We are the joint purchasing office of several public film schools and broadcasters, and we are tendering for a filming drone that can fly indoors, close to people. We need a ducted quadcopter with 2.5-inch propellers, delivered with motors, electronics and video equipment, but without its battery.

1. Volume: 3,000 a year.
2. The rotors must be shrouded all round, so that nothing beside the drone can touch them.
3. To fit our transit cases, it may measure at most 210 x 210 mm in plan, antennas included.
4. It may weigh at most 220 g without battery.
5. It carries 185 g, which is our heaviest battery and a light action camera. With that load, its lift in short bursts must reach 1.5 times its weight.
6. It hovers for 6 minutes with that load on our existing packs: four cells, 14.8 V (16.8 V full), 1.3 Ah, with an XT30 plug good for 15 A lasting and 30 A in bursts.
7. Fully loaded, it survives a knock against a wall at 1 m/s from any side.
8. It takes the video equipment that we have under contract: a transmitter of 33 x 33 x 9.5 mm with four M2 holes on a 25.5 mm square, a camera 19 mm wide with an M2 thread in each side, and an antenna with an SMA thread.
9. The camera tilts by hand from level to 35 degrees up, and stays where it is set.
10. It is used indoors, and outdoors in dry weather.
11. We order spares piece by piece. A broken shroud, motor or board must be replaceable with hand tools and a soldering iron.
12. Settings are made over an ordinary USB cable, with the battery unplugged.
13. The maker is a small moulding and machining shop. It has no carbon-fibre laminate, and it cannot print rubber-like plastics.

---

**What the load and the pack allow**

I aim for 177 g empty and size for more, since small parts add up: 194 g plus the 185 g load is 379 g, or 3.7 N. Each rotor then hovers at 0.93 N and needs 1.4 N in a burst.

The pack holds 14.8 V x 1.3 Ah = 19.2 Wh. If a fifth stays in it, six minutes leave 15.4 Wh / 0.1 h = 154 W for everything. The plug bears 30 A only in bursts, so current is a limit too.

A knock at 1 m/s carries 0.5 x 0.379 x 1² = 0.19 J.

**The shroud is also the arm**

A central frame with four arms would need separate hoops for the shrouds, each with its own supports. A duct already has a ring and spokes that reach the motor, so I let it be arm, motor mount and guard at once. All four ducts in one moulding would save screws, but one cracked ring would scrap the whole frame, against the wish for single spares. Four equal ducts need one mould, which 12,000 pieces a year justify.

Each duct has flanges 79.8 mm across. The rotors stand 81.7 mm apart fore and aft, which leaves 1.9 mm between flanges, and 94.6 mm across, which leaves a 14.8 mm spine for leads and receiver. Equal spacing of 94.6 mm would still fit the case, but would lengthen the craft by 13 mm for nothing.

**Motors hang under the hubs**

With the motor on top, the propeller could only sit inside the ring if the spokes lay below it, in the fast jet. I hang the motor instead, so the spokes lie in the slower inflow. The lowest propeller screw head stays 6.8 mm above the duct's lower face. The bore is 68.0 mm wide at the 63.5 mm propeller, which leaves 2.25 mm all round.

The motor is a 1404 brushless outrunner of 5,000 rpm per volt, with the propeller directly on its bell. I estimate 6 mN m at 36,000 rpm in a loaded hover, against 9.5 mN m lasting and 23 mN m peak. At 50,000 rpm it needs 11 mN m for 1.8 N, so that speed is for bursts. Two 1.5 x 4 x 2 mm bearings carry the shaft. The open bell is cooled by air, which dry use permits.

**Ducts in polycarbonate**

Polycarbonate bends before it cracks. The wall is 1.1 to 1.3 mm thick, as the bore has draft. Four slides form its outside and 114 holes of 2.7 mm, which save about 1 g per duct. Four plain spokes are channels 4.8 mm wide. The fifth is a ladder, 9.2 mm wide, that carries the motor leads. If the ladder's two rails (1.1 mm wide, 3 mm deep) took a full 2.1 N of lift alone over 34 mm, the stress would be 71 N mm / 3.3 mm³ = 22 MPa, about a third of the 60 MPa or so at which polycarbonate yields. Fatigue at the spoke roots is still to be worked out.

Each flange has four screw pads 4.5 mm deep. M2 thread-forming screws get at least 4 mm in them, two diameters.

**Two levels of plates**

The ducts are clamped between plates 23 mm apart, the length of a stock standoff. Two front rotors at 2.1 N each, 41 mm from the centre, give 172 N mm. Over 24.5 mm between the plates' middles that is a push of 7 N, or 0.4 MPa at the nose plate's slotted waist. Flight hardly loads 1.5 mm plates; crashes do.

Carbon would be the natural choice, but the shop has none, so the plates are phenolic laminate at about a quarter of its strength. They are routed, which needs no tool per shape.

A single top plate would have to come off whole to reach the electronics. I use three: nose and tail plates on the ducts, and a battery plate lying on both. Four screws open the middle. The raised plate also leaves 5 mm above the transmitter for the battery strap, instead of 3.5 mm. Four link plates tie the ducts of each side together.

**Foam takes the knock**

Each side has one foam bumper round its two ducts, held between their flanges. It stands 5.4 mm outside them, so stopping 0.19 J takes a mean force of 0.19 / 0.0054 = 35 N. Its bores are 2 % smaller than the duct walls, so it grips. It also covers all the wall holes and the window under each ladder, which keeps fingers out.

**The camera cage**

Two milled 7075 cheeks stand 20 mm apart: 19 mm of camera and two 0.5 mm nylon washers. One M2 screw each side is both pivot and clamp. Two overlapping holes let the camera move 1.6 mm fore and aft. Two more in front would let the lens stand 2 mm ahead of the cheeks, where a wall would hit it first. A stock standoff joins the cheeks in front. At 35 degrees the lens rises through the nose plate's level, so that plate is forked.

**Electronics and leads**

One board carries flight controller and speed controllers. It sits on silicone grommets against vibration. Brass sleeves pass through the grommets and carry the transmitter, so its weight does not squeeze them. Four motors at full throttle would draw 40 A or more, so the controller holds the pack to 30 A for 5 s, then 15 A.

Three leads per motor run along the ladder, through a notch in the wall and over the foam, then fold into a loop beside the transmitter. The loop lets the board be soldered above the frame. The pack leads are tied to the rear right ladder, which takes the plug's pull. The USB socket faces down beside the bottom plate.

Two soft TPU mouldings push onto the tail standoffs and hold the video and receiver antennas. The video antenna stands upright, just behind the tail plate. Raised only 25 degrees, it would reach 13 mm past the foam and hit a wall first.

**Order of assembly and repair**

Motors go into ducts, and ducts one at a time into the foam. Only then do the links go on, since each foam ring must stretch over a flange. Each upper link takes a warning label. Cage, standoffs, antenna parts and receiver go on the bottom plate, then both sides. The board is soldered and lowered, the transmitter follows, then the top plates and last the propellers. Repair runs backwards; a motor or duct costs three solder joints, a board fourteen.

**Check against the brief**

- Volume: 3,000 a year suits one duct mould, two small TPU moulds and routed plates; not costed.
- Shroud: met at the sides. Top and bottom stay open between the spokes and at the outlet. Fingers can reach the blades there, so a label on the left upper link tells users to stop the rotors before they handle the craft. The hazard stays open: the buyer must be asked whether grilles are needed, which aren't in the model.
- Size: met, 185 mm wide and 172 mm long, antennas included.
- Mass: about 194 g by estimate, under 220 g but over my own aim of 177 g; to be weighed.
- Lift: 4 x 2.1 N at 30 A is 2.3 times the weight, an estimate to be tested. It lasts 5 s.
- Load: neither the battery strap nor a mount for the action camera is drawn yet; both must be added.
- Hover: not shown yet, about 150 W estimated against 154 W; little margin, to be tested. If it falls short, mass must come off: at 177 g empty it would take about 140 W.
- Knocks: to be tested at sides, nose and tail. Head-on, the cheeks touch after 3.9 mm of foam travel. With the camera in its front hole and tilted about 20 degrees, the lens stays about 1 mm behind them. I assumed the lens's length, so the contract camera must be measured. At the tail the foam ends 86.1 mm from the centre and the video antenna 80.6 mm, so the antenna stands 5.5 mm inside, more than the 5.4 mm that the foam has to give. The receiver antenna's soft holder meets the wall after 0.5 mm of foam travel, so the tail needs its test as much as the nose. At the nose, a stop within 3.9 mm takes a mean force of 0.19 / 0.0039 = 49 N, not 35 N; at the tail the force depends on how far the soft holder gives. What both do to cheeks, tail standoffs and plates must be worked out before release.
- Video equipment: the transmitter's size and 25.5 mm hole square, the 19 mm camera width with its M2 threads, and the SMA thread are met. The camera's depth and the antenna's size are assumed, so both must be measured.
- Tilt: range met; the stops are at 8 degrees down and 101.5 up. Holding by friction is to be tested.
- Dry use: met; nothing is sealed.
- Repair: met, with screws and solder.
- USB: met; it powers the processors and receiver without the pack.
- Maker's limits: met, at the price of weaker plates. Hard flying calls for carbon.

Two more points: there is no fuse, so the current limit must be set before the first flight; and the craft stands on four screw heads only 36 mm apart corner to corner, so it can rock slightly until the outer screw heads, 0.3 mm higher, touch the ground. The maker sets the current limit before delivery, on spare boards too. A short circuit could still start a fire, so a label on the right upper link says to unplug the pack after each flight. That doesn't settle it: the red pack lead must get a fuse, or the buyer must agree to go without, which I have yet to ask.

design.py (build123d, millimetres) builds the pieces and their assembly, and ends with product, the parts list, where each made piece names the folder of its shop programs. Its other words: bodies: what moves as one, the first standing still; joins: how the copies of a body hold; joints: a tree, each at 0 in the pose drawn; holds_by: the pair that keeps a setting, or hand, or load; flexible: thin and springy; stops: copies that meet at the end of a range; cables: drawn only; order: each copy with the way it comes from, and how far; show: about six seconds of the product at work; in_place: wound, tied or threaded where it sits; yearly: how many are made in a year; spec: the ratings, loads, sizes and flows of such a product; drives: what moves each axis; tools: tool points with their payload; balances: it walks, flies, swims or balances. Part 1 of 2:

FILE: design.py
"""Ducted 2.5-inch pusher quadcopter: four moulded ducts between phenolic laminate plates, with foam bumpers, a camera cage and one controller board."""

import functools
import math

from build123d import *


# The nose points to -y. Heights are measured from the ducts' lower face.

# ---- Layout
WHEELBASE, DIAGONAL_ANGLE = 125, 40.8
ROTOR_X = WHEELBASE / 2 * math.cos(math.radians(DIAGONAL_ANGLE))
ROTOR_Y = WHEELBASE / 2 * math.sin(math.radians(DIAGONAL_ANGLE))
LADDER_AIM = 41.7  # each ladder spoke points inward, this far from the cross axis
HEIGHT = 23  # between the plates
MIDDLE = HEIGHT / 2
PLATE = 1.5
M2, M2_PITCH, M2_CLEAR, M2_PILOT = 2, 0.4, 2.2, 1.7
BUTTON_D, BUTTON_H, BUTTON_KEY = 3.5, 1.3, 1.3  # M2 button head
PAN_D, PAN_H = 4, 1.6  # ISO 7045 M2
LIFT = PAN_H + PLATE  # the craft stands on the heads of the stack screws

# ---- Duct
LADDER_AT = 45  # in the duct's own axes, so that the mould's slides draw along x and y
THROAT_R, LIP_R, WALL_R, FLANGE_R = 33.9, 34.9, 35.2, 39.9
BORE_DRAFT = 0.7
FLANGE, FLANGE_TAPER = 3, 0.15
POCKET_R, POCKET_DEPTH, RIB = (36, 38.8), 1.9, 1
SCREW_R, BOSS_W, LEAD_IN_D, PILOT_DRAFT = 37.5, 4.2, 2.1, 0.1
BOSS_H = 4.5  # pads behind the flanges give each screw two diameters of thread
INNER_BOSS, OUTER_BOSS, SPARE_BOSS = 23.4, 60, 140  # degrees each side of the ladder
RIB_ANGLES = (0, 41.7, 80, 100, 120, 160, 180)
VENT_D, VENT_PITCH, VENT_RISE, VENT_COLUMNS, VENT_ROWS = 2.7, 4.4, 4.5, 11, 3
WINDOW_FROM, WINDOW_H, WINDOW_CORNER = 12.7, 13.4, 2
LEAD_NOTCH = (21.5, 26)  # lets the motor leads through the wall
HUB_TOP, SPOKE_TOP = 25.3, 21.9
HUB_FLAT_R, SPOKE_TURN_R, SPOKE_FLAT_R = 8, 13, 24
SPOKES, SPOKE_W, SPOKE_DEPTH, SPOKE_WEB = 5, 4.8, 2.2, 1.1
SPOKE_ROOT, LADDER_ROOT, SPOKE_FLARE, SPOKE_END_R = 6.8, 4.5, 3, 34.6
CHANNELS = ((10.5, 22), (23, 32.8))
LADDER_W, LADDER_GAP, RAIL_DEPTH, RAIL_FROM = 9.2, 7, 3, 12
LADDER_WINDOWS = ((10.5, 15.2), (17.2, 26.3), (28.2, 33))
LOWER_RUNG, LOWER_RUNG_DROP = (21.7, 23.3), 1.8
MOTOR_CIRCLE = 9  # standard 9 mm motor pattern, 4 x M2
HUB_SPOT_D, HUB_SPOT_DEPTH = 4, 0.5
CLIP_RECESS_D, CLIP_RECESS_DEPTH = 4, 0.8  # clears the shaft's clip

# ---- Bumper
FOAM_H, FOAM_R, FOAM_SPINE_R, FOAM_EDGE_R = 16, 45.3, 40.5, 1
FOAM_BORE_R = WALL_R - 0.7  # 2% under the duct's wall, so that the foam grips it
FOAM_WAIST_R, FOAM_VALLEY_R, FOAM_BLEND = 16, 7, 10
FOAM_THICK_TO, FOAM_THIN_FROM = 118, 131  # degrees round the duct from outboard
FOAM_GAP_R, FOAM_GAP_X = 40.5, (52, 70.5)
FOAM_GAP_CORNER = 1.1  # a cutter's round in place of a sharp point


def polar(r, angle, centre=(0, 0)):
    return (centre[0] + r * math.cos(math.radians(angle)), centre[1] + r * math.sin(math.radians(angle)))


def flange_screw(angle):
    """Where a flange screw of the duct at +x, +y stands."""
    return polar(SCREW_R, 180 + LADDER_AIM + angle, (ROTOR_X, ROTOR_Y))


def both_sides(*points):
    return [(side * x, y) for x, y in points for side in (1, -1)]


def both_ends(*points):
    return [(x, end * y) for x, y in points for end in (1, -1)]


# ---- Plates. An outline is a chain of circles (x, y, r) joined by tangents; r is negative where the edge is hollow.
MID_SCREW, END_SCREW = flange_screw(-INNER_BOSS), flange_screw(-OUTER_BOSS)
LINK_INNER, LINK_OUTER = flange_screw(INNER_BOSS), flange_screw(OUTER_BOSS)
NOSE_SCREW, TAIL_SCREW = (13.2, -67.9), (8.45, 70.2)
STACK_PITCH, SMALL_STACK_PITCH = 25.5, 20  # standard M2 board patterns
STACK_R = STACK_PITCH / math.sqrt(2)
EAR, WINDOW_R = 2.3, 0.85
CAGE_X, CAGE_PAD, NOSE_Y, NOSE_CORNER = 10, 5.7, -70.3, 0.4
FORK = [(0.8, -63.2, -9), (CAGE_X + NOSE_CORNER, NOSE_Y + NOSE_CORNER, NOSE_CORNER), (CAGE_X + CAGE_PAD - NOSE_CORNER, NOSE_Y + NOSE_CORNER, NOSE_CORNER), (11.7, -62, 4), (15.6, -55.9, -2)]
TAIL_NOTCH = (0, 71, -4.5)
TAIL = [(12.4, 57.6, -2.5), (13, 63.3, -3), (8.6, 67.6, 3), (9.1, 70.3, 2.5), (6.6, 70.8, 2), TAIL_NOTCH]
WAIST_X, TAIL_WAIST_X, WAIST_R, WAIST_CORNER, WAIST_HALF = 8, 6.5, 25, 2.5, 6.5
LAP = (7, 27.5, 2.5)  # the end that lies under the battery plate
BOTTOM_SIDE = [(15, 25.6, -2), (9.2, 20, 4), (15.7, 5.3, -2.5)]
BATTERY_END = [(0, 34.5, -7.5), (9.6, 26.1, 5), (*MID_SCREW, EAR), (15, 25.8, -2), (10.7, 22.3, 3), (12.7, 11.6, 1), (12.9, 9.3, -1)]
LINK_WAIST, LINK_NOTCHES = (22.6, 46, -18), ((0, 30.6, -3), (0, 57.9, -2.4))
NOSE_SLOT_Y, NOSE_SLOT_L, NOSE_SLOT_W, NOSE_HOLE_Y = -41.7, 17.6, 4.8, -30.8
CROSS = [(0, -3.6), (7.9, -8), (7.9, -2.6), (4, 0), (7.9, 2.6), (7.9, 8), (0, 3.6)]
TOP_CHEVRON = [(0, 9.6), (8.8, 14.8), (8.8, 21.7), (0, 16.3)]
BOTTOM_CHEVRON = [(0, 8.6), (9, 14), (9, 19.4), (0, 14.3)]
BOTTOM_SLOTS = ([(0, 23), (5, 26.2), (2.4, 30), (3.1, 35), (3.1, 40.5), (0, 39.3)], [(0, 43.3), (2.8, 45), (2.8, 49.5), (1.7, 53), (1.7, 60.5), (0, 61.8)])

# ---- Camera cage. A cheek is drawn in the craft's y and z, with its thickness upward.
BAR_AT, BAR_D, BAR_BOSS_R = (-73.3, 1.5), 3.5, 3
KNURL_TEETH, KNURL_DEPTH, KNURL_ROWS, KNURL_LAND = 12, 0.15, 26, 1
POST_D, POST_THREAD, POST_CHAMFER = 3.5, 6, 0.2  # tail standoffs
CHEEK_WEB, CHEEK_RAIL, PAD_END, RAMP_FOOT = 2.4, 2, -66, 19
STEP_Y = NOSE_Y - 0.2  # clear of the plates' ends
CHEEK_TIP, CHEEK_LOBE_R, CHEEK_CORNER = -78.2, 2.7, 1.1
PIVOT_FIRST, PIVOT_PITCH, PIVOT_HOLES = -63.8, 1.6, 2  # further forward, the lens would pass the cheeks
PIVOT_Y = PIVOT_FIRST
BAR_SPOT_D, BAR_SPOT_DEPTH = 4, 0.6
RELIEF_D, RELIEF_OFF = 1.6, 0.55  # lets the plate's end into the step
CHEEK_OUTLINE = [(*BAR_AT, BAR_BOSS_R), (STEP_Y, -PLATE, 0), (STEP_Y, 0, 0), (-61.9, 0.5, 0.5), (-63.9, MIDDLE - CHEEK_LOBE_R - CHEEK_CORNER, -CHEEK_CORNER),
                 (-62.1, MIDDLE, CHEEK_LOBE_R), (-63.9, MIDDLE + CHEEK_LOBE_R + CHEEK_CORNER, -CHEEK_CORNER), (-61.9, HEIGHT - 0.5, 0.5), (STEP_Y, HEIGHT, 0),
                 (STEP_Y, HEIGHT + PLATE, 0), (-73.6, HEIGHT + PLATE - 3, 3), (CHEEK_TIP, MIDDLE, 4)]
CHEEK_WINDOW = [(-66.6, CHEEK_RAIL + CHEEK_CORNER, CHEEK_CORNER), (-66.2, MIDDLE, -3.7), (-66.6, HEIGHT - CHEEK_RAIL - CHEEK_CORNER, CHEEK_CORNER),
                (-73.4, HEIGHT - CHEEK_RAIL - 1.5, 1.5), (CHEEK_TIP, MIDDLE, 1.6), (-75.5, 6, CHEEK_CORNER), (*BAR_AT, -BAR_BOSS_R), (-69.4, CHEEK_RAIL + CHEEK_CORNER, CHEEK_CORNER)]
PIVOT_WASHER_D, PIVOT_WASHER = 5, 0.5  # nylon friction washers

# ---- Tail mounts
MOUNT_DRAFT = 1  # on every wall but the bores that grip and the video socket's holes
GRIP_D = POST_D - 0.2  # bore that grips a knurled standoff
SMA_AT = (75.6, HEIGHT)  # where the upright video antenna leaves the face, well inside the foam's rear edge
SMA_BORE, SMA_D, SMA_PITCH, SMA_SCREWS = 6.5, 6.35, 0.706, 12.2  # SMA flange socket, 1/4-36
SMA_FLANGE, SMA_BARREL, FLANGE_PLAY, FLANGE_CORNER = (16, 5.7, 2), 9.5, 0.4, 3
MOUNT_FACE_T, MOUNT_H, MOUNT_HALF, MOUNT_CORNER = 2.5, 7, 12.5, 3.5
MOUNT_FRONT, MOUNT_BACK = 66, 80.4
MOUNT_POCKET, MOUNT_POCKET_Y = (10.4, 3.2, MOUNT_H - MOUNT_FACE_T), 69.2  # cores out the front from below
HOLDER_HALF, HOLDER_H, HOLDER_FRONT, HOLDER_STEP, HOLDER_BACK = 11.5, 7.5, 66.5, 73, 76.3
HOLDER_POCKET = (9.6, 5.8, 6.5)  # cores out the collar
LUG_W, LUG_BACK, LUG_ROUND, LUG_SLIT = 7, 85.6, 3.3, 1.2
LUG_POCKET, LUG_POCKET_Y = (3.6, 3.6, 7), 76.3  # cores out each lug from below
DIPOLE_AT, DIPOLE_D, DIPOLE_SLEEVE, DIPOLE_SPAN, DIPOLE_WIRE = (81.3, 2.3), 3.6, 32, 58, 1.3  # receiver antenna
DIPOLE_GRIP = DIPOLE_D - 0.2

# ---- Motor 1404 and propeller
MOTOR_D, MOTOR_H, MOTOR_BASE_D, MOTOR_BASE_H = 18.5, 10, 15, 2.5
STATOR_D, STATOR_H, STATOR_Z, STATOR_SLOTS, TUBE_D, TUBE_H = 14, 4, 3.7, 9, 5.4, 7.7
BELL_Z, BELL_WALL, BELL_TOP, BELL_VENTS, MAGNETS, AIR_GAP = 2.9, 0.8, 1.2, 12, 12, 0.25
SHAFT_D, SHAFT_PROUD, SEAT_D, SEAT_H, PROP_SCREWS = 1.5, 4, 7.4, 2, 5  # T-mount: 1.5 shaft, 2 x M2 at 5
BEARING_D, BEARING_W, BEARING_Z = 4, 2, (0.5, 5.7)  # 681X
MOTOR_Z = HUB_TOP - SPOKE_DEPTH
PROP_PITCH, PROP_BLADES, PROP_HUB_D, PROP_HUB_H = 50, 3, 9.5, 5
BLADE = [(3.6, 4.4, 1.3), (9, 6.6, 1.1), (16, 9.6, 0.9), (24, 10.4, 0.75), (31.4, 7.6, 0.55)]  # radius, chord, thickness
BLADE_ROOT_ANGLE = 36

# ---- Electronics. The board's own axes are turned 45 degrees to the craft's.
BOARD_TURN, BOARD_W, BOARD_T, BOARD_Z, BOARD_HOLE = 45, 38, 1.6, 3.5, 4
BOARD_TOP = BOARD_Z + BOARD_T
TAB_W, TAB_END, TAB_CORNER = 13, 31, 1.5  # fore and aft, for the sockets and the pack's inlet
WING_W, WING_END, WING_CORNER = 11, 27.6, 3  # beside the bottom plate, for the USB socket and the boot button
PHASE_EDGE, PHASE_ROW, PHASE_HOLE = 17.7, (-0.2, 3.7, 7.6), 0.8
PACK_PADS, PACK_HOLE = both_sides((4.2, 27)), 2
CAP_PADS, CAP_HOLE = both_sides((1.75, 29.6)), 0.8
CAP_D, CAP_L, CAP_LEAD, CAP_SETBACK, CAP_Z = 8, 12, 0.6, 2.2, 6.8
CAP_BED, CAP_BED_Y = (10, 8, 3), 40  # foam tape that keeps the capacitor from ringing on its leads
VIDEO_AT, RECEIVER_AT = both_sides((3.4, -26))
SOCKET_DEPTH, SOCKET_H, PLUG_H = 2.9, 4.25, 6.3  # JST SH, top entry
USB_X, USB_SHELL, USB_MOUTH, USB_TONGUE = 24.2, (2.45, 7.5, 4.9), (1.85, 6.9, 3.5), (0.6, 5)  # micro-USB B, upright
USB_LEGS, USB_LEG_W = [(-1.075, 2.8, 1.2), (-1.075, -2.8, 1.2), (1.075, 0, 1.6)], 0.5  # slots for its shell: x, y, length
SLEEVE_D, SLEEVE_H, GROMMET_D, GROMMET_SQUEEZE = 3, 7, 6, 0.6  # the sleeve is the stop that sets the squeeze
SPACER_D, SPACER_H = 5, 3
VTX_Z, VTX_W, VTX_H, VTX_EAR_H, VTX_NUT_ROOM = SLEEVE_H + SPACER_H, 33, 9.5, 2.5, 4.2
CAMERA_W, CAMERA_FRONT, CAMERA_BACK, CAMERA_BEVEL = 19, 4, 6, 1.8  # standard 19 mm micro camera
LENS_COLLAR, LENS = (14.6, 4.5), (13.6, 7.5)  # diameter, length
RECEIVER, RECEIVER_Y = (10, 16, 3), 55
XT30, XT30_POLES, XT30_AT = (10.2, 5.2, 12), 5, (16, 41)  # over the rear right ladder: radius, height
ANTENNA_NUT, ANTENNA_BODY, ANTENNA_SEAT = (8, 7), (10, 14), 2.2  # across, long; gap to the face
PHASE_WIRE, PACK_WIRE, SIGNAL_WIRE, SOCKET_PITCH = 1.2, 2.2, 0.6, 1
LOOP_U, LOOP_END, LOOP_Z = 18.5, 16, 10.3  # the motor leads' spare length, folded beside the transmitter
TIE_W, TIE_T, TIE_HEAD, TIE_R = 2.5, 1, (4.5, 3.5, 4.5), 27.25  # holds the pack leads on the ladder's outer rung
LABEL, LABEL_X = (17, 8.4, 0.2), 43.5  # warnings on the upper link plates, between the screws

BASE = (Align.CENTER, Align.CENTER, Align.MIN)
HANGING = (Align.CENTER, Align.CENTER, Align.MAX)


# ---- Sketches
def chain(circles):
    """The face inside a chain of circles and their tangents, given anticlockwise."""
    tangents = []
    for (x0, y0, r0), (x1, y1, r1) in zip(circles, circles[1:] + circles[:1]):
        outward = math.degrees(math.atan2(y1 - y0, x1 - x0) - math.acos((r0 - r1) / math.hypot(x1 - x0, y1 - y0)))
        tangents.append((polar(r0, outward, (x0, y0)), polar(r1, outward, (x1, y1))))
    with BuildSketch(mode=Mode.PRIVATE) as face:
        with BuildLine():
            for (start, end), (onward, _) in zip(tangents, tangents[1:] + tangents[:1]):
                line = Line(start, end)
                if math.dist(end, onward) > 1e-6:
                    TangentArc(end, onward, tangent=line % 1)
        make_face()
    return face.sketch


def mirrored(half):
    """A whole outline from its half at +x."""
    return half + [(-x, *rest) for x, *rest in reversed(half) if x]


def forward(rear):
    """The same stretch of outline at the other end of the craft."""
    return [(x, -y, *rest) for x, y, *rest in reversed(rear)]


def window(half):
    with BuildSketch(mode=Mode.PRIVATE) as face:
        Polygon(*mirrored(half), align=None)
        fillet(face.vertices(), WINDOW_R)
    return face.sketch


def strips(spans, width, angles):
    """Rectangles that run outward over the spans, at each angle."""
    with BuildSketch(mode=Mode.PRIVATE) as face:
        for angle in angles:
            for start, end in spans:
                with Locations(polar((start + end) / 2, angle)):
                    Rectangle(end - start, width, rotation=angle)
    return face.sketch


def round_ladder(angles):
    return sorted({(LADDER_AT + side * a) % 360 for a in angles for side in (1, -1)})


# ---- Duct
SPOKE_ANGLES = [LADDER_AT + k * 360 / SPOKES for k in range(1, SPOKES)]
BOSS_ANGLES, PAD_ANGLES = round_ladder((INNER_BOSS, OUTER_BOSS, SPARE_BOSS)), round_ladder((INNER_BOSS, OUTER_BOSS))
THROAT_Z = HEIGHT - FLANGE
OUTLET_R = THROAT_R + (THROAT_Z - FLANGE) * math.tan(math.radians(BORE_DRAFT))


def spoke_curve(drop, end):
    """The spokes' top line from the axis outward, lowered by drop."""
    turn = HUB_TOP - (HUB_TOP - SPOKE_TOP) * (SPOKE_TURN_R - HUB_FLAT_R) / (SPOKE_FLAT_R - HUB_FLAT_R)
    with BuildLine(mode=Mode.PRIVATE) as curve:
        Line((0, HUB_TOP - drop), (HUB_FLAT_R, HUB_TOP - drop))
        crown = TangentArc((HUB_FLAT_R, HUB_TOP - drop), (SPOKE_TURN_R, turn - drop), tangent=(1, 0))
        TangentArc(crown @ 1, (SPOKE_FLAT_R, SPOKE_TOP - drop), tangent=crown % 1)
        Line((SPOKE_FLAT_R, SPOKE_TOP - drop), (end, SPOKE_TOP - drop))
    return curve.line


def spoke_layer(upper, lower, plan=None, end=SPOKE_END_R - 0.1):
    """What lies between two depths under the spokes' top face, within a plan."""
    with BuildPart(mode=Mode.PRIVATE) as layer:
        with BuildSketch(Plane.XZ):
            with BuildLine():
                add([spoke_curve(upper, end), spoke_curve(lower, end)])
                Line((0, HUB_TOP - upper), (0, HUB_TOP - lower))
                Line((end, SPOKE_TOP - upper), (end, SPOKE_TOP - lower))
            make_face()
        revolve(axis=Axis.Z)
        if plan:
            extrude(plan, HUB_TOP, mode=Mode.INTERSECT)
    return layer.part


def spoke_hollows():
    """The channels under the plain spokes, and the leads' way under the ladder's rungs."""
    rungs = [(a[1], b[0]) for a, b in zip(LADDER_WINDOWS, LADDER_WINDOWS[1:])] + [(LADDER_WINDOWS[-1][1], SPOKE_END_R)]
    return [spoke_layer(SPOKE_WEB, RAIL_DEPTH, strips(CHANNELS, SPOKE_W - 2 * RIB, SPOKE_ANGLES)),
            spoke_layer(SPOKE_WEB, RAIL_DEPTH, strips(rungs, LADDER_GAP, [LADDER_AT]), THROAT_R)]


def duct_spider():
    """Hub, four channel spokes and the ladder spoke."""
    with BuildPart(mode=Mode.PRIVATE) as spider:
        add(spoke_layer(0, SPOKE_DEPTH))
        with BuildSketch() as gaps:
            with Locations(Rot(0, 0, LADDER_AT)):
                Circle(SPOKE_END_R)
            add(strips([(0, FLANGE_R)], SPOKE_W, SPOKE_ANGLES), mode=Mode.SUBTRACT)
            add(strips([(0, FLANGE_R)], LADDER_W, [LADDER_AT]), mode=Mode.SUBTRACT)
            fillet(gaps.vertices().sort_by_distance((0, 0, 0))[SPOKES:], SPOKE_FLARE)
            fillet(gaps.vertices().sort_by_distance((0, 0, 0))[3:SPOKES], LADDER_ROOT)
            fillet(gaps.vertices().sort_by_distance((0, 0, 0))[:3], SPOKE_ROOT)
        extrude(amount=HUB_TOP + 1, mode=Mode.SUBTRACT)
        add(spoke_layer(SPOKE_DEPTH, RAIL_DEPTH, strips([(RAIL_FROM, FLANGE_R)], LADDER_W, [LADDER_AT])))
        extrude(strips(LADDER_WINDOWS, LADDER_GAP, [LADDER_AT]), HUB_TOP + 1, mode=Mode.SUBTRACT)
        add(spoke_hollows(), mode=Mode.SUBTRACT)
        add(spoke_layer(LOWER_RUNG_DROP, RAIL_DEPTH, strips([LOWER_RUNG], LADDER_GAP, [LADDER_AT])))
        with Locations((0, 0, HUB_TOP)), PolarLocations(MOTOR_CIRCLE / 2, 4):
            CounterBoreHole(M2_CLEAR / 2, HUB_SPOT_D / 2, HUB_SPOT_DEPTH)
        with Locations((0, 0, MOTOR_Z)):
            Cylinder(CLIP_RECESS_D / 2, CLIP_RECESS_DEPTH, align=BASE, mode=Mode.SUBTRACT)
    return spider.part


def bore_curve():
    """The air passage's wall: a flared outlet, a drafted bore and a rounded inlet."""
    with BuildLine(mode=Mode.PRIVATE) as curve:
        bore = Line((OUTLET_R, FLANGE), (THROAT_R, THROAT_Z))
        TangentArc(bore @ 0, (LIP_R, 0), tangent=-(bore % 0))
        TangentArc(bore @ 1, (LIP_R, HEIGHT), tangent=polar(1, 90 - BORE_DRAFT))
    return curve.line


@functools.cache
def make_duct(vent_d=VENT_D):
    with BuildPart() as duct:
        with BuildSketch(Plane.XZ):
            with BuildLine():
                add(bore_curve())
                Polyline((LIP_R, 0), (FLANGE_R, 0), (FLANGE_R, FLANGE - FLANGE_TAPER), (WALL_R, FLANGE),
                         (WALL_R, THROAT_Z), (FLANGE_R, THROAT_Z + FLANGE_TAPER), (FLANGE_R, HEIGHT), (LIP_R, HEIGHT))
            make_face()
        revolve(axis=Axis.Z)

        # screw pads, each run back to the wall along its slide
        with BuildSketch(Plane.XY, Plane.XY.offset(HEIGHT - BOSS_H)):
            for angle in PAD_ANGLES:
                pull = 90 * round(angle / 90)
                with Locations(polar(-BOSS_W / 2, pull, polar(SCREW_R, angle))):
                    SlotCenterToCenter(BOSS_W, BOSS_W, rotation=pull)
            Circle((LIP_R + WALL_R) / 2, mode=Mode.SUBTRACT)
        extrude(amount=BOSS_H)

        # ribbed pockets and screw bosses in both flanges
        with BuildSketch(Plane.XY, Plane.XY.offset(HEIGHT - POCKET_DEPTH)) as pockets:
            Circle(POCKET_R[1])
            Circle(POCKET_R[0], mode=Mode.SUBTRACT)
            add(strips([(THROAT_R, FLANGE_R)], RIB, round_ladder(RIB_ANGLES)), mode=Mode.SUBTRACT)
            add(strips([(THROAT_R, FLANGE_R)], BOSS_W, BOSS_ANGLES), mode=Mode.SUBTRACT)
            fillet(pockets.vertices(), RIB / 2)
        extrude(amount=POCKET_DEPTH, mode=Mode.SUBTRACT)
        with Locations(*[Pos(*polar(SCREW_R, a)) * face for a in BOSS_ANGLES for face in (Pos(0, 0, HEIGHT), Rot(180, 0, 0))]):
            Cone((M2_PILOT - PILOT_DRAFT / 2) / 2, (M2_PILOT + PILOT_DRAFT / 2) / 2, BOSS_H, align=HANGING, mode=Mode.SUBTRACT)
            Cone(0, LEAD_IN_D / 2, LEAD_IN_D / 2, align=HANGING, mode=Mode.SUBTRACT)

        # four patches of staggered vents, each along its slide
        for patch in range(4):
            with BuildSketch(Plane.YZ.rotated((0, 0, 90 * patch)).offset(THROAT_R / 2)):
                for column in range(-(VENT_COLUMNS // 2), VENT_COLUMNS // 2 + 1):
                    across = column * VENT_PITCH
                    if {0: across, 1: -across}.get(patch, 0) < WINDOW_FROM - VENT_D:
                        with Locations((across, MIDDLE + VENT_RISE / 4 * (1 if (column + patch) % 2 else -1))), GridLocations(0, VENT_RISE, 1, VENT_ROWS):
                            Circle(vent_d / 2)
            extrude(amount=FLANGE_R, mode=Mode.SUBTRACT)
        add(duct_spider())

        # the window under the ladder and the leads' notch, half from each of two slides
        for plane, way in ((Plane.YZ, 1), (Plane.XZ, -1)):
            with BuildSketch(plane):
                with Locations((WINDOW_FROM, MIDDLE)):
                    RectangleRounded(LEAD_NOTCH[1] + 2 * WINDOW_CORNER - WINDOW_FROM, WINDOW_H, WINDOW_CORNER, align=(Align.MIN, Align.CENTER))
                with Locations((LEAD_NOTCH[0], MIDDLE)):
                    Rectangle(LEAD_NOTCH[1] - LEAD_NOTCH[0], THROAT_Z - MIDDLE, align=Align.MIN)
            cutter = extrude(amount=way * FLANGE_R, mode=Mode.PRIVATE)
            add(cutter - Cylinder(THROAT_R - 0.3, HEIGHT, align=BASE, mode=Mode.PRIVATE), mode=Mode.SUBTRACT)
    return duct.part


# ---- Bumper, about the line through its two ducts
def bumper_outline():
    centre = (0, ROTOR_Y)
    waist = math.degrees(math.asin(ROTOR_Y / (FOAM_R + FOAM_WAIST_R)))
    valley = math.degrees(math.asin(ROTOR_Y / (FOAM_SPINE_R + FOAM_VALLEY_R)))
    with BuildSketch(mode=Mode.PRIVATE) as face:
        with BuildLine():
            lobe = CenterArc(centre, FOAM_R, -waist, waist + FOAM_THICK_TO)
            spine = CenterArc(centre, FOAM_SPINE_R, FOAM_THIN_FROM, 180 + valley - FOAM_THIN_FROM)
            Line(lobe @ 1, spine @ 0)
            mirror(about=Plane.XZ)
            TangentArc(lobe @ 0, ((lobe @ 0).X, -(lobe @ 0).Y), tangent=-(lobe % 0))
            TangentArc(spine @ 1, ((spine @ 1).X, -(spine @ 1).Y), tangent=spine % 1)
        make_face()
        fillet([v for v in face.vertices() if abs(v.Y) > ROTOR_Y], FOAM_BLEND)
        with Locations(*both_ends(centre)):
            Circle(FOAM_BORE_R, mode=Mode.SUBTRACT)
        with BuildSketch(mode=Mode.SUBTRACT) as gap:
            with Locations((FOAM_GAP_X[0] - ROTOR_X, 0)):
                Rectangle(FOAM_GAP_X[1] - FOAM_GAP_X[0], ROTOR_Y, align=(Align.MIN, Align.CENTER))
            with Locations(*both_ends(centre)):
                Circle(FOAM_GAP_R, mode=Mode.SUBTRACT)
            offset(amount=-FOAM_GAP_CORNER)
            offset(amount=FOAM_GAP_CORNER)
    return face.sketch


def make_bumper():
    with BuildPart() as bumper:
        extrude(bumper_outline(), FOAM_H, dir=(0, 0, 1))
        fillet([edge for face in bumper.faces().filter_by(Plane.XY) for edge in face.outer_wire().edges()], FOAM_EDGE_R)
    return bumper.part


# ---- Plates
def waist(x):
    """The stretch beside a rear duct, from one screw's ear to the next."""
    inset = x + WAIST_CORNER + 0.55
    return [(*MID_SCREW, EAR), (inset, ROTOR_Y - WAIST_HALF, -WAIST_CORNER), (x + WAIST_R, ROTOR_Y, -WAIST_R), (inset, ROTOR_Y + WAIST_HALF, -WAIST_CORNER), (*END_SCREW, EAR)]


def plate(half, holes, windows=()):
    with BuildPart() as part:
        with BuildSketch():
            add(chain(mirrored(half)))
            for opening in windows:
                add(opening, mode=Mode.SUBTRACT)
        extrude(amount=PLATE, dir=(0, 0, 1))
        with Locations(*holes):
            Hole(M2_CLEAR / 2)
    return part.part


def centre_windows(chevron):
    return [window(CROSS), window(chevron), window(forward(chevron))]


def make_bottom_plate():
    rear = BOTTOM_SIDE[::-1] + waist(WAIST_X)
    holes = both_sides(NOSE_SCREW, TAIL_SCREW, *both_ends(MID_SCREW, END_SCREW, (SMALL_STACK_PITCH / 2, SMALL_STACK_PITCH / 2))) + STACK_SCREWS
    return plate(FORK + forward(rear) + [(STACK_R, 0, EAR)] + rear + TAIL, holes, centre_windows(BOTTOM_CHEVRON) + [window(slot) for slot in BOTTOM_SLOTS])


def make_nose_plate():
    with BuildSketch() as slot:
        with Locations((0, NOSE_SLOT_Y)):
            SlotOverall(NOSE_SLOT_L, NOSE_SLOT_W, rotation=90)
    return plate(FORK + forward([LAP] + waist(WAIST_X)), both_sides(NOSE_SCREW, *forward([MID_SCREW, END_SCREW])) + [(0, NOSE_HOLE_Y)], [slot.sketch])


def make_tail_plate():
    return plate([LAP] + waist(TAIL_WAIST_X) + TAIL, both_sides(MID_SCREW, END_SCREW, TAIL_SCREW))


def make_battery_plate():
    rear = BATTERY_END[::-1]
    return plate(forward(rear) + rear, both_sides(*both_ends(MID_SCREW)), centre_windows(TOP_CHEVRON))


def make_link_plate():
    inner, outer = LINK_INNER[::-1], LINK_OUTER[::-1]
    return plate([LINK_NOTCHES[0], (*inner, EAR), LINK_WAIST, (*outer, EAR), LINK_NOTCHES[1]], both_sides(inner, outer))


# ---- Camera cage
STACK_SCREWS = [polar(STACK_R, 90 * k) for k in range(4)]
PIVOTS = [(PIVOT_FIRST + k * PIVOT_PITCH, MIDDLE) for k in range(PIVOT_HOLES)]
RELIEFS = [(STEP_Y + RELIEF_OFF, -RELIEF_OFF), (STEP_Y + RELIEF_OFF, HEIGHT + RELIEF_OFF)]
RAMP_TOP = RAMP_FOOT + CAGE_PAD - CHEEK_WEB
PAD_CORNER = (PAD_END, CHEEK_RAIL + CHEEK_CORNER)


@functools.cache
def make_left_cheek():
    with BuildPart() as cheek:
        with BuildSketch():
            with Locations((PAD_END, MIDDLE)):
                Rectangle(2 * HEIGHT, 2 * HEIGHT)
        extrude(amount=CHEEK_WEB)
        with BuildSketch():  # lower pad and the cross bar's boss
            with Locations(PAD_CORNER):
                Rectangle(PAD_END - BAR_AT[0], PAD_CORNER[1] + PLATE, align=Align.MAX)
            with Locations(BAR_AT):
                Circle(BAR_BOSS_R)
        extrude(amount=CAGE_PAD)
        with BuildSketch(Plane.YZ.offset(PAD_END)):  # upper pad with its ramp
            Polygon((RAMP_FOOT, CHEEK_WEB), (HEIGHT + PLATE, CHEEK_WEB), (HEIGHT + PLATE, CAGE_PAD), (RAMP_TOP, CAGE_PAD), align=None)
        extrude(amount=-HEIGHT)
        with BuildSketch():
            add(chain(CHEEK_OUTLINE))
            add(chain(CHEEK_WINDOW), mode=Mode.SUBTRACT)
            with Locations(*RELIEFS):
                Circle(RELIEF_D / 2, mode=Mode.SUBTRACT)
            with Locations(*PIVOTS):
                Circle(M2_CLEAR / 2, mode=Mode.SUBTRACT)
        extrude(amount=CAGE_PAD, dir=(0, 0, 1), mode=Mode.INTERSECT)
        with Locations((*BAR_AT, CAGE_PAD)):
            CounterBoreHole(M2_CLEAR / 2, BAR_SPOT_D / 2, BAR_SPOT_DEPTH)
        with Locations(*[(NOSE_SCREW[1], y, NOSE_SCREW[0] - CAGE_X) for y in (CHEEK_RAIL / 2, HEIGHT - CHEEK_RAIL / 2)]):
            Cylinder(M2 / 2, CHEEK_RAIL + 1, rotation=(90, 0, 0), mode=Mode.SUBTRACT)
    return cheek.part


def make_right_cheek():
    with BuildPart() as cheek:
        add(make_left_cheek().mirror(Plane.YZ), clean=False)
    return cheek.part


# ---- Tail mounts, in the craft's axes
SMA_FACE = Plane((0, *SMA_AT), x_dir=(1, 0, 0), z_dir=(0, 0, 1))


def make_antenna_mount():
    """A flat-topped cap, hollow from below, so that its mould needs no slide."""
    with BuildPart() as mount:
        with BuildSketch(Plane.XY.offset(HEIGHT)):
            with Locations((0, MOUNT_FRONT)):
                RectangleRounded(2 * MOUNT_HALF, MOUNT_BACK - MOUNT_FRONT, MOUNT_CORNER, align=(Align.CENTER, Align.MIN))
        extrude(amount=-MOUNT_H, taper=MOUNT_DRAFT)
        with Locations((0, SMA_AT[0], HEIGHT - MOUNT_H)):  # room for the socket's flange
            add(coring(SMA_FLANGE[0] + 2 * FLANGE_PLAY, SMA_FLANGE[1] + 2 * FLANGE_PLAY, MOUNT_H - MOUNT_FACE_T, FLANGE_CORNER), mode=Mode.SUBTRACT)
        with Locations((0, MOUNT_POCKET_Y, HEIGHT - MOUNT_H)):
            add(coring(*MOUNT_POCKET), mode=Mode.SUBTRACT)
        with Locations(*both_sides(TAIL_SCREW)):
            Hole(GRIP_D / 2)
        with Locations((0, *SMA_AT)):
            Hole(SMA_BORE / 2)
            with GridLocations(SMA_SCREWS, 0, 2, 1):
                Hole(M2_CLEAR / 2)
    return mount.part


def coring(width, length, depth, corner=1):
    with BuildPart(mode=Mode.PRIVATE) as core:
        for z in (0, depth):
            draft = z * math.tan(math.radians(MOUNT_DRAFT))
            with BuildSketch(Plane.XY.offset(z)):
                RectangleRounded(width - 2 * draft, length - 2 * draft, corner - draft)
        loft(ruled=True)
    return core.part


def make_antenna_holder():
    with BuildPart() as holder:
        with BuildSketch(Plane.XY.offset(DIPOLE_AT[1])) as plan:
            with Locations((0, HOLDER_FRONT)):
                Rectangle(2 * HOLDER_HALF, LUG_BACK - HOLDER_FRONT, align=(Align.CENTER, Align.MIN))
            fillet(plan.vertices().group_by(Axis.Y)[0], MOUNT_CORNER)
            with Locations((0, HOLDER_BACK)):
                Rectangle(2 * (HOLDER_HALF - LUG_W), HEIGHT, align=(Align.CENTER, Align.MIN), mode=Mode.SUBTRACT)
        extrude(amount=HOLDER_H, both=True, taper=MOUNT_DRAFT)
        with BuildSketch(Plane.YZ) as side:
            Polygon((HOLDER_FRONT, 0), (HOLDER_STEP, 0), (HOLDER_STEP, -PLATE), (LUG_BACK, -PLATE), (LUG_BACK, HOLDER_H), (HOLDER_FRONT, HOLDER_H), align=None)
            fillet(side.vertices().group_by(Axis.X)[-1], LUG_ROUND)
            with Locations(DIPOLE_AT):
                Circle(DIPOLE_GRIP / 2, mode=Mode.SUBTRACT)
                Rectangle(LUG_SLIT, HOLDER_H, align=(Align.CENTER, Align.MAX), mode=Mode.SUBTRACT)
        extrude(amount=2 * HOLDER_HALF, both=True, mode=Mode.INTERSECT)
        with Locations(*both_sides(TAIL_SCREW)):
            Hole(GRIP_D / 2)
        with BuildSketch():  # the tongue that fills the bottom plate's notch
            with Locations((0, TAIL_NOTCH[1] + PLATE)):
                SlotCenterToCenter(2 * PLATE, -2 * TAIL_NOTCH[2] - 0.5, rotation=90)
            split(bisect_by=Plane.XZ.offset(-HOLDER_STEP))
        extrude(amount=-PLATE)
        with Locations((0, (HOLDER_FRONT + HOLDER_BACK) / 2, HOLDER_H)):
            add(coring(*HOLDER_POCKET), rotation=(180, 0, 0), mode=Mode.SUBTRACT)
        with Locations(*both_sides((HOLDER_HALF - LUG_W / 2, LUG_POCKET_Y))), Locations((0, 0, -PLATE)):
            add(coring(*LUG_POCKET), mode=Mode.SUBTRACT)
    return holder.part


# ---- Controller board
def on_board(point):
    """A point of the craft's plan in the board's own axes."""
    return polar(math.hypot(*point), math.degrees(math.atan2(point[1], point[0])) - BOARD_TURN)


def turned(point, angle):
    return polar(math.hypot(*point), math.degrees(math.atan2(point[1], point[0])) + angle)


def board_outline():
    with BuildSketch(mode=Mode.PRIVATE) as face:
        Rectangle(BOARD_W, BOARD_W)
        RectangleRounded(TAB_W, 2 * TAB_END, TAB_CORNER, rotation=-BOARD_TURN)
        RectangleRounded(2 * WING_END, WING_W, WING_CORNER, rotation=-BOARD_TURN)
        fillet([v for v in face.vertices() if abs(max(abs(v.X), abs(v.Y)) - BOARD_W / 2) < 1e-6], TAB_CORNER)
    return face.sketch


def make_flight_controller():
    with BuildPart() as board:
        extrude(board_outline(), BOARD_T)
        with GridLocations(STACK_PITCH, STACK_PITCH, 2, 2):
            Hole(BOARD_HOLE / 2)
        with Locations(*[turned((PHASE_EDGE, v), 90 * k) for v in PHASE_ROW for k in range(4)]):
            Hole(PHASE_HOLE / 2)
        with Locations(*map(on_board, PACK_PADS)):
            Hole(PACK_HOLE / 2)
        with Locations(*map(on_board, CAP_PADS)):
            Hole(CAP_HOLE / 2)
        with BuildSketch():
            for x, y, length in USB_LEGS:
                with Locations(on_board((USB_X + x, y))):
                    SlotOverall(length, USB_LEG_W, rotation=90 - BOARD_TURN)
        extrude(amount=BOARD_T, mode=Mode.SUBTRACT)
    return board.part


# ---- Bought: motor, from its mounting face toward the propeller
def make_motor_base():
    with BuildPart() as base:
        with BuildSketch():
            Circle(MOTOR_BASE_D / 2)
            with PolarLocations(MOTOR_BASE_D / 2 + 1, 4, 45):
                Circle(MOTOR_BASE_D / 5, mode=Mode.SUBTRACT)
            with PolarLocations(MOTOR_CIRCLE / 2, 4):
                Circle(M2 / 2, mode=Mode.SUBTRACT)
        extrude(amount=MOTOR_BASE_H)
        Cylinder(TUBE_D / 2, TUBE_H, align=BASE)
        Hole(BEARING_D / 2 - 0.5)
        Cylinder(BEARING_D / 2, BEARING_Z[0] + BEARING_W, align=BASE, mode=Mode.SUBTRACT)
        with Locations((0, 0, TUBE_H)):
            Hole(BEARING_D / 2, BEARING_W)
    return base.part


def make_motor_stator():
    with BuildPart() as stator:
        with BuildSketch(Plane.XY.offset(STATOR_Z)):
            Circle(STATOR_D / 2)
            Circle(STATOR_D / 2 - 0.6, mode=Mode.SUBTRACT)
            with PolarLocations(STATOR_D / 2, STATOR_SLOTS, 180 / STATOR_SLOTS):
                Rectangle(2, 1, mode=Mode.SUBTRACT)
            Circle(TUBE_D / 2 + 0.9)
            with PolarLocations(STATOR_D / 2 - 2, STATOR_SLOTS):
                Rectangle(3.4, 1)
            Circle(TUBE_D / 2, mode=Mode.SUBTRACT)
        extrude(amount=STATOR_H)
        with Locations((0, 0, STATOR_Z + STATOR_H / 2)), PolarLocations(STATOR_D / 2 - 1.9, STATOR_SLOTS):
            Box(2.3, 2.6, STATOR_H + 1.5)  # coils
    return stator.part


def make_motor_bearing():
    with BuildPart() as bearing:
        Cylinder(BEARING_D / 2, BEARING_W, align=BASE)
        Hole(SHAFT_D / 2)
    return bearing.part


def make_motor_bell():
    top = MOTOR_H - BELL_TOP
    with BuildPart() as bell:
        with Locations((0, 0, BELL_Z)):
            Cylinder(MOTOR_D / 2, MOTOR_H - BELL_Z, align=BASE)
            chamfer(bell.edges().group_by(Axis.Z)[-1], 0.6)
            Cylinder(MOTOR_D / 2 - BELL_WALL, top - BELL_Z, align=BASE, mode=Mode.SUBTRACT)
        with BuildSketch(Plane.XY.offset(STATOR_Z)):  # magnets
            Circle(MOTOR_D / 2 - BELL_WALL)
            Circle(STATOR_D / 2 + AIR_GAP, mode=Mode.SUBTRACT)
            with PolarLocations(MOTOR_D / 2 - BELL_WALL, MAGNETS):
                Rectangle(4, 0.8, mode=Mode.SUBTRACT)
        extrude(amount=STATOR_H)
        with BuildSketch(Plane.XY.offset(top)):
            with PolarLocations((SEAT_D + MOTOR_D) / 4 - 0.3, BELL_VENTS, 180 / BELL_VENTS):
                SlotOverall(3.8, 1.7)
        extrude(amount=BELL_TOP, mode=Mode.SUBTRACT)
        with Locations((0, 0, MOTOR_H)):
            Cylinder(SEAT_D / 2, SEAT_H, align=HANGING)
            with GridLocations(PROP_SCREWS, 0, 2, 1):
                Hole(M2 / 2, SEAT_H)
        Cylinder(SHAFT_D / 2, MOTOR_H + SHAFT_PROUD, align=BASE)
        chamfer(bell.edges().group_by(Axis.Z)[-1], 0.3)
        Cylinder(SHAFT_D * 0.9, BEARING_Z[0] - 0.05, align=BASE)  # clip
    return bell.part


@functools.cache
def make_propeller_ccw():
    """Hangs from z = 0, and blows down when it turns anticlockwise seen from above."""
    with BuildPart() as blade:
        for radius, chord, thickness in BLADE:
            angle = min(BLADE_ROOT_ANGLE, math.degrees(math.atan2(PROP_PITCH, 2 * math.pi * radius)))
            with BuildSketch(Plane.YZ.offset(radius)):
                with Locations((0, -PROP_HUB_H / 2)):
                    Ellipse(chord / 2, thickness / 2, rotation=angle)
        loft()
    with BuildPart() as propeller:
        Cylinder(PROP_HUB_D / 2, PROP_HUB_H, align=HANGING)
        with PolarLocations(0, PROP_BLADES, 30):
            add(blade.part)
        Hole((SHAFT_D + 0.04) / 2, PROP_HUB_H)
        with GridLocations(PROP_SCREWS, 0, 2, 1):
            Hole(M2_CLEAR / 2, PROP_HUB_H)
    return propeller.part


def make_propeller_cw():
    with BuildPart() as propeller:
        add(make_propeller_ccw().mirror(Plane.XZ))
    return propeller.part


# ---- Bought: video and radio
def make_camera():
    """About its pivot, looking along -y."""
    with BuildPart() as camera:
        with BuildSketch(Plane.XZ.offset(CAMERA_FRONT)):
            RectangleRounded(CAMERA_W, CAMERA_W, 2)
        extrude(amount=-CAMERA_FRONT - CAMERA_BACK)
        chamfer(camera.faces().filter_by(Plane.XZ).edges(), CAMERA_BEVEL)
        with BuildSketch(Plane.XZ.offset(CAMERA_FRONT)):
            Circle(LENS_COLLAR[0] / 2)
        extrude(amount=LENS_COLLAR[1])
        with BuildSketch(Plane.XZ.offset(CAMERA_FRONT + LENS_COLLAR[1])):
            Circle(LENS[0] / 2)
        extrude(amount=LENS[1])
        chamfer(camera.faces().sort_by(Axis.Y)[0].edges(), 0.8)
        with Locations(Plane.XZ.offset(CAMERA_FRONT + LENS_COLLAR[1] + LENS[1])):
            CounterSinkHole(LENS[0] / 5, LENS[0] / 3, 1, 130)
        with Locations(Plane.YZ.offset(CAMERA_W / 2), Plane.ZY.offset(CAMERA_W / 2)):
            Hole(M2 / 2, 3)
    return camera.part


def make_video_transmitter():
    with BuildPart() as unit:
        with BuildSketch():
            RectangleRounded(VTX_W, VTX_W, (VTX_W - STACK_PITCH) / 2)
        extrude(amount=VTX_H)
        with Locations((0, 0, VTX_H)):
            with GridLocations(STACK_PITCH, STACK_PITCH, 2, 2):
                CounterBoreHole(M2_CLEAR / 2, VTX_NUT_ROOM, VTX_H - VTX_EAR_H)
            with GridLocations(2.4, 0, 7, 1):
                Box(1.2, VTX_W, 1.5, align=HANGING, mode=Mode.SUBTRACT)  # cooling grooves
    return unit.part


def make_antenna_socket():
    """SMA flange socket; its flange bears at z = 0."""
    with BuildPart() as socket:
        with BuildSketch():
            SlotOverall(*SMA_FLANGE[:2])
            with GridLocations(SMA_SCREWS, 0, 2, 1):
                Circle(M2 / 2, mode=Mode.SUBTRACT)
        extrude(amount=-SMA_FLANGE[2])
        Cylinder(SMA_D / 2, SMA_BARREL, align=BASE)
        Cylinder(1.5, 5, align=HANGING)
    return socket.part


def make_video_antenna():
    with BuildPart() as antenna:
        with BuildSketch():
            RegularPolygon(ANTENNA_NUT[0] / 2, 6, major_radius=False, rotation=30)
        extrude(amount=ANTENNA_NUT[1])
        with Locations((0, 0, ANTENNA_NUT[1])):
            Cylinder(ANTENNA_BODY[0] / 2, ANTENNA_BODY[1], align=BASE)
        fillet(antenna.edges().group_by(Axis.Z)[-1], 2)
        Cylinder(SMA_D / 2, SMA_BARREL - MOUNT_FACE_T - ANTENNA_SEAT, align=BASE, mode=Mode.SUBTRACT)
    return antenna.part


def make_receiver():
    with BuildPart() as receiver:
        Box(*RECEIVER, align=BASE)
        fillet(receiver.edges().filter_by(Axis.Y), 0.8)
    return receiver.part


def make_receiver_antenna():
    with BuildPart() as dipole:
        Cylinder(DIPOLE_D / 2, DIPOLE_SLEEVE)
        chamfer(dipole.edges().filter_by(GeomType.CIRCLE), 0.6)
        Cylinder(DIPOLE_WIRE / 2, DIPOLE_SPAN)
    return dipole.part


# ---- Bought: electrical small parts
def make_capacitor():
    """Lies along +y; its leads are bent down at y = 0."""
    with BuildPart() as capacitor:
        with BuildSketch(Plane.XZ.offset(-CAP_SETBACK)):
            Circle(CAP_D / 2)
        extrude(amount=-CAP_L)
        fillet(capacitor.edges().filter_by(GeomType.CIRCLE), 0.6)
        for x, _ in CAP_PADS:
            with BuildLine():
                FilletPolyline((x, CAP_SETBACK, 0), (x, 0, 0), (x, 0, BOARD_Z - CAP_Z - 0.8), radius=1)
            with BuildSketch(Plane.XZ.offset(-CAP_SETBACK)):
                with Locations((x, 0)):
                    Circle(CAP_LEAD / 2)
            sweep()
    return capacitor.part


def make_capacitor_bed():
    with BuildPart() as bed:
        Box(*CAP_BED, align=BASE)
    return bed.part


def make_label():
    with BuildPart() as label:
        Box(*LABEL, align=BASE)
    return label.part

def make_cable_tie():
    """Round a ladder spoke and both pack leads; the spoke runs along x, with its top at z = 0."""
    half, lead = LADDER_W / 2, PACK_WIRE / 2
    loop = [(-half, -RAIL_DEPTH, 0), (half, -RAIL_DEPTH, 0), (half, 0, 0), (lead, lead, lead), (-lead, lead, lead), (-half, 0, 0)]
    with BuildPart() as tie:
        with BuildSketch(Plane.YZ):
            add(chain([(y, z, r + TIE_T) for y, z, r in loop]))
            add(chain(loop), mode=Mode.SUBTRACT)
        extrude(amount=TIE_W / 2, both=True)
        with Locations((0, half, -RAIL_DEPTH)):
            Box(*TIE_HEAD, align=(Align.CENTER, Align.MIN, Align.MIN))
    return tie.part


def make_socket(ways):
    """JST SH top-entry socket with its keyed plug; the ways lie along y."""
    with BuildPart() as socket:
        Box(SOCKET_DEPTH, ways + 2, SOCKET_H, align=BASE)
        Box(SOCKET_DEPTH - 0.8, ways + 1, PLUG_H, align=BASE)
    return socket.part


def make_usb_socket():
    """Hangs from the board, mouth down."""
    with BuildPart() as socket:
        with BuildSketch() as shell:
            Rectangle(*USB_SHELL[:2])
            chamfer(shell.vertices().group_by(Axis.X)[-1], 0.9)
        extrude(amount=-USB_SHELL[2])
        with BuildSketch(Plane.XY.offset(-USB_SHELL[2])) as mouth:
            Rectangle(*USB_MOUTH[:2])
            chamfer(mouth.vertices().group_by(Axis.X)[-1], 0.75)
            with Locations((-USB_TONGUE[0] / 2, 0)):
                Rectangle(*USB_TONGUE, mode=Mode.SUBTRACT)
        extrude(amount=USB_MOUTH[2], mode=Mode.SUBTRACT)
    return socket.part


def make_battery_plug():
    """XT30, male; its solder cups are at z = 0. Plus (red) is the pole on the square side, minus (black) the one on the chamfered side."""
    with BuildPart() as plug:
        with BuildSketch() as shell:
            Rectangle(*XT30[:2])
            chamfer(shell.vertices().group_by(Axis.X)[-1], 1.4)
        extrude(amount=XT30[2])
        with BuildSketch(Plane.XY.offset(XT30[2])):
            offset(shell.sketch, -0.6, kind=Kind.INTERSECTION)
            with GridLocations(XT30_POLES, 0, 2, 1):
                Circle(1, mode=Mode.SUBTRACT)
        extrude(amount=-XT30[2] / 2, mode=Mode.SUBTRACT)
    return plug.part


# ---- Bought: fasteners
def post(d, length):
    """A round standoff, tapped M2 at both ends."""
    with BuildPart() as part:
        Cylinder(d / 2, length, align=BASE)
        chamfer(part.edges().filter_by(GeomType.CIRCLE), POST_CHAMFER)
        with Locations(Plane.XY.offset(length), Plane.YX):
            Hole(M2 / 2, POST_THREAD)
    return part.part


def make_cross_bar():
    knurled = 2 * (CAGE_X - KNURL_LAND)
    with BuildPart() as knurl:
        for row in range(KNURL_ROWS + 1):
            with BuildSketch(Plane.XY.offset(KNURL_LAND + knurled * row / KNURL_ROWS)):
                Polygon(*[polar(BAR_D / 2 - 0.01 - KNURL_DEPTH * ((row + k) % 2), 180 * k / KNURL_TEETH) for k in range(2 * KNURL_TEETH)], align=None)
        loft(ruled=True)
    with BuildPart() as bar:
        add(post(BAR_D, 2 * CAGE_X))
        with BuildSketch(Plane.XY.offset(KNURL_LAND)):
            Circle(BAR_D)
            Circle(BAR_D / 2 - 2 * KNURL_DEPTH, mode=Mode.SUBTRACT)
        extrude(amount=knurled, mode=Mode.SUBTRACT)
        add(knurl.part - Cylinder(BAR_D / 2 - 2 * KNURL_DEPTH, 2 * CAGE_X, align=BASE, mode=Mode.PRIVATE))
    return bar.part


def make_tail_standoff():
    return post(POST_D, HEIGHT)


def make_button_screw(length):
    with BuildPart() as screw:
        with BuildSketch(Plane.XZ):
            with BuildLine():
                Polyline((1, BUTTON_H), (0, BUTTON_H), (0, -length), (M2 / 2 - 0.25, -length), (M2 / 2, 0.25 - length), (M2 / 2, 0), (BUTTON_D / 2, 0), (BUTTON_D / 2, 0.3))
                RadiusArc((BUTTON_D / 2, 0.3), (1, BUTTON_H), -1.4)
            make_face()
        revolve(axis=Axis.Z)
        with BuildSketch(Plane.XY.offset(BUTTON_H)):
            RegularPolygon(BUTTON_KEY / 2, 6, major_radius=False)
        extrude(amount=-0.9, mode=Mode.SUBTRACT)
    return screw.part


def make_stack_screw(length=20):
    with BuildPart() as screw:
        Cylinder(PAN_D / 2, PAN_H, align=BASE)
        fillet(screw.edges().group_by(Axis.Z)[-1], 0.8)
        Cylinder(M2 / 2, length, align=HANGING)
        with Locations((0, 0, PAN_H)), PolarLocations(0, 2, angular_range=180):
            Box(2, 0.5, 0.9, align=HANGING, mode=Mode.SUBTRACT)
    return screw.part


def make_lock_nut():
    with BuildPart() as nut:
        with BuildSketch():
            RegularPolygon(2, 6, major_radius=False)
        extrude(amount=1.6)
        Cylinder(1.9, 2.2, align=BASE)
        Hole(M2 / 2)
    return nut.part


def make_sleeve(d, height, bore=M2_CLEAR):
    with BuildPart() as sleeve:
        Cylinder(d / 2, height, align=BASE)
        Hole(bore / 2)
    return sleeve.part


def make_grommet():
    with BuildPart() as grommet:
        Cylinder(GROMMET_D / 2, SLEEVE_H + GROMMET_SQUEEZE, align=BASE)
        Hole((SLEEVE_D + 0.05) / 2)
        chamfer(grommet.edges().filter_by(GeomType.CIRCLE), 0.4)
        with BuildSketch(Plane.XY.offset(BOARD_Z)):
            Circle(GROMMET_D)
            Circle(BOARD_HOLE / 2, mode=Mode.SUBTRACT)
        extrude(amount=BOARD_T, mode=Mode.SUBTRACT)
    return grommet.part


# ---- Places
def at(x=0, y=0, z=0):
    return Pos(x, y, z + LIFT)


DOWN = Rot(180, 0, 0)
CORNERS = {"front left": (1, -1), "rear left": (1, 1), "front right": (-1, -1), "rear right": (-1, 1)}
LADDER_HEADINGS = [math.degrees(math.atan2(-sy * math.sin(math.radians(LADDER_AIM)), -sx * math.cos(math.radians(LADDER_AIM)))) for sx, sy in CORNERS.values()]
DUCTS = [at(sx * ROTOR_X, sy * ROTOR_Y) * Rot(0, 0, heading - LADDER_AT) for (sx, sy), heading in zip(CORNERS.values(), LADDER_HEADINGS)]
MOTORS = [duct * Pos(0, 0, MOTOR_Z) * DOWN for duct in DUCTS]
PROPELLERS = [duct * Pos(0, 0, MOTOR_Z - MOTOR_H) for duct in DUCTS]
SPINS = [sx * sy for sx, sy in CORNERS.values()]  # 1: anticlockwise seen from above
BOARD = at(z=BOARD_Z) * Rot(0, 0, BOARD_TURN)
VTX = at(z=VTX_Z) * Rot(0, 0, BOARD_TURN)
SMA = at() * SMA_FACE.location
LADDERS = [duct * Rot(0, 0, LADDER_AT) for duct in DUCTS]  # x runs outward along the ladder
OUTWARD = {1: Rot(0, 90, 0), -1: Rot(0, -90, 0)}
LINK_SCREWS = [(side * x, y) for side in (1, -1) for x, y in both_ends(LINK_INNER, LINK_OUTER)]
MID_SCREWS, END_SCREWS = both_sides(*both_ends(MID_SCREW)), both_sides(*both_ends(END_SCREW))

if __name__ == "__main__":
    duct, bumper, link, tail_post = make_duct(), make_bumper(), make_link_plate(), make_tail_standoff()
    base, stator, bearing, bell = make_motor_base(), make_motor_stator(), make_motor_bearing(), make_motor_bell()
    screw = {length: make_button_screw(length) for length in (4, 5, 6, 7, 10)}
    grommet, spacer, washer = make_grommet(), make_sleeve(SPACER_D, SPACER_H), make_sleeve(PIVOT_WASHER_D, PIVOT_WASHER)
    stack_screw, sleeve, nut = make_stack_screw(), make_sleeve(SLEEVE_D, SLEEVE_H, M2), make_lock_nut()
    assembly = Compound(children=[
        at(z=-PLATE) * make_bottom_plate(),  # Bottom plate-1
        at(z=HEIGHT) * make_nose_plate(),  # Nose plate-1
        at(z=HEIGHT) * make_tail_plate(),  # Tail plate-1
        at(z=HEIGHT + PLATE) * make_battery_plate(),  # Battery plate-1
        *[at(z=z) * Rot(0, 0, -90 * side) * link for z in (HEIGHT, -PLATE) for side in (1, -1)],  # Link plate
        *[place * duct for place in DUCTS],  # Duct
        *[at(side * ROTOR_X, 0, FLANGE) * Rot(0, 0, 90 - 90 * side) * bumper for side in (1, -1)],  # Bumper
        at(CAGE_X) * Plane.YZ.location * make_left_cheek(),  # Left cheek-1
        at(-CAGE_X) * Rot(0, 0, 180) * Plane.YZ.location * make_right_cheek(),  # Right cheek-1
        at(-CAGE_X, *BAR_AT) * OUTWARD[1] * make_cross_bar(),  # Cross bar-1
        *[at(*p) * tail_post for p in both_sides(TAIL_SCREW)],  # Tail standoff
        at() * make_antenna_mount(),  # Antenna mount-1
        at() * make_antenna_holder(),  # Antenna holder-1
        *[place * base for place in MOTORS],  # Motor base
        *[place * stator for place in MOTORS],  # Motor stator
        *[place * Pos(0, 0, z) * bearing for place in MOTORS for z in BEARING_Z],  # Motor bearing
        *[place * bell for place in MOTORS],  # Motor bell
        *[place * make_propeller_cw() for place, spin in zip(PROPELLERS, SPINS) if spin < 0],  # Propeller CW
        *[place * make_propeller_ccw() for place, spin in zip(PROPELLERS, SPINS) if spin > 0],  # Propeller CCW
        BOARD * make_flight_controller(),  # Flight controller-1
        at(*VIDEO_AT, BOARD_TOP) * make_socket(5),  # Video socket-1
        at(*RECEIVER_AT, BOARD_TOP) * make_socket(4),  # Receiver socket-1
        at(USB_X, 0, BOARD_Z) * make_usb_socket(),  # USB socket-1
        at(0, CAP_PADS[0][1], CAP_Z) * make_capacitor(),  # Capacitor-1
        at(0, CAP_BED_Y) * make_capacitor_bed(),  # Capacitor bed-1
        LADDERS[3] * Pos(XT30_AT[0], 0, XT30_AT[1]) * Rot(0, 0, -90) * make_battery_plug(),  # Battery plug-1
        *[at(*p) * grommet for p in STACK_SCREWS],  # Grommet
        *[at(*p) * sleeve for p in STACK_SCREWS],  # Stack sleeve
        *[at(*p, SLEEVE_H) * spacer for p in STACK_SCREWS],  # Stack spacer
        VTX * make_video_transmitter(),  # Video transmitter-1
        LADDERS[3] * Pos(TIE_R, 0, SPOKE_TOP) * make_cable_tie(),  # Cable tie-1
        at(0, PIVOT_Y, MIDDLE) * make_camera(),  # Camera-1
        *[at(side * CAMERA_W / 2, PIVOT_Y, MIDDLE) * OUTWARD[side] * washer for side in (1, -1)],  # Friction washer
        SMA * Pos(0, 0, -MOUNT_FACE_T) * make_antenna_socket(),  # Antenna socket-1
        SMA * Pos(0, 0, ANTENNA_SEAT) * make_video_antenna(),  # Video antenna-1
        at(0, RECEIVER_Y) * make_receiver(),  # Receiver-1
        at(0, *DIPOLE_AT) * OUTWARD[1] * make_receiver_antenna(),  # Receiver antenna-1
        at(LABEL_X, 0, HEIGHT + PLATE) * make_label(),  # Rotor label-1
        at(-LABEL_X, 0, HEIGHT + PLATE) * make_label(),  # Pack label-1
        *[at(*p, HEIGHT + PLATE) * screw[6] for p in LINK_SCREWS + END_SCREWS],  # Duct screw
        *[at(*p, -PLATE) * DOWN * screw[6] for p in LINK_SCREWS + END_SCREWS + MID_SCREWS],  # Duct screw
        *[at(*p, HEIGHT + 2 * PLATE) * screw[7] for p in MID_SCREWS],  # Battery plate screw
        *[place * screw[4] for p in both_sides(NOSE_SCREW) for place in (at(*p, -PLATE) * DOWN, at(*p, HEIGHT + PLATE))],  # Cheek screw
        *[place * screw[5] for p in both_sides(TAIL_SCREW) for place in (at(*p, -PLATE) * DOWN, at(*p, HEIGHT + PLATE))],  # Standoff screw
        *[at(side * (CAGE_X + CAGE_PAD - BAR_SPOT_DEPTH), *BAR_AT) * OUTWARD[side] * screw[10] for side in (1, -1)],  # Cross bar screw
        *[at(side * (CAGE_X + CHEEK_WEB), PIVOT_Y, MIDDLE) * OUTWARD[side] * screw[5] for side in (1, -1)],  # Camera screw
        *[SMA * Pos(side * SMA_SCREWS / 2, 0, 0) * screw[5] for side in (1, -1)],  # Socket screw
        *[place * Pos(*polar(MOTOR_CIRCLE / 2, 90 * k), HUB_TOP - HUB_SPOT_DEPTH) * screw[4] for place in DUCTS for k in range(4)],  # Motor screw
        *[place * Pos(side * PROP_SCREWS / 2, 0, -PROP_HUB_H) * DOWN * screw[7] for place in PROPELLERS for side in (1, -1)],  # Propeller screw
        *[at(*p, -PLATE) * DOWN * stack_screw for p in STACK_SCREWS],  # Stack screw
        *[at(*p, VTX_Z + VTX_EAR_H) * nut for p in STACK_SCREWS],  # Stack nut
    ])


def point(place, x=0, y=0, z=0):
    return list((place * Pos(x, y, z)).position)


def spoke_top(r):
    """Height of the spokes' top face at a radius."""
    return spoke_curve(0, FLANGE_R).distance_to_with_closest_points(Edge.make_line((r, 0), (r, HUB_TOP + 1)))[1].Y


def cable(d, finish, marks, first="frame"):
    """A cable through marks of the frame, each a point and the way that it runs there."""
    return {"d": d, "finish": finish, "through": [["frame" if k else first, list(p), list(Vector(way).normalized())] for k, (p, way) in enumerate(marks)]}


def smooth(points, start, end):
    """Marks through points, which leave and arrive along the given ways."""
    return list(zip(points, [start, *[Vector(after) - Vector(before) for before, after in zip(points, points[2:])], end]))
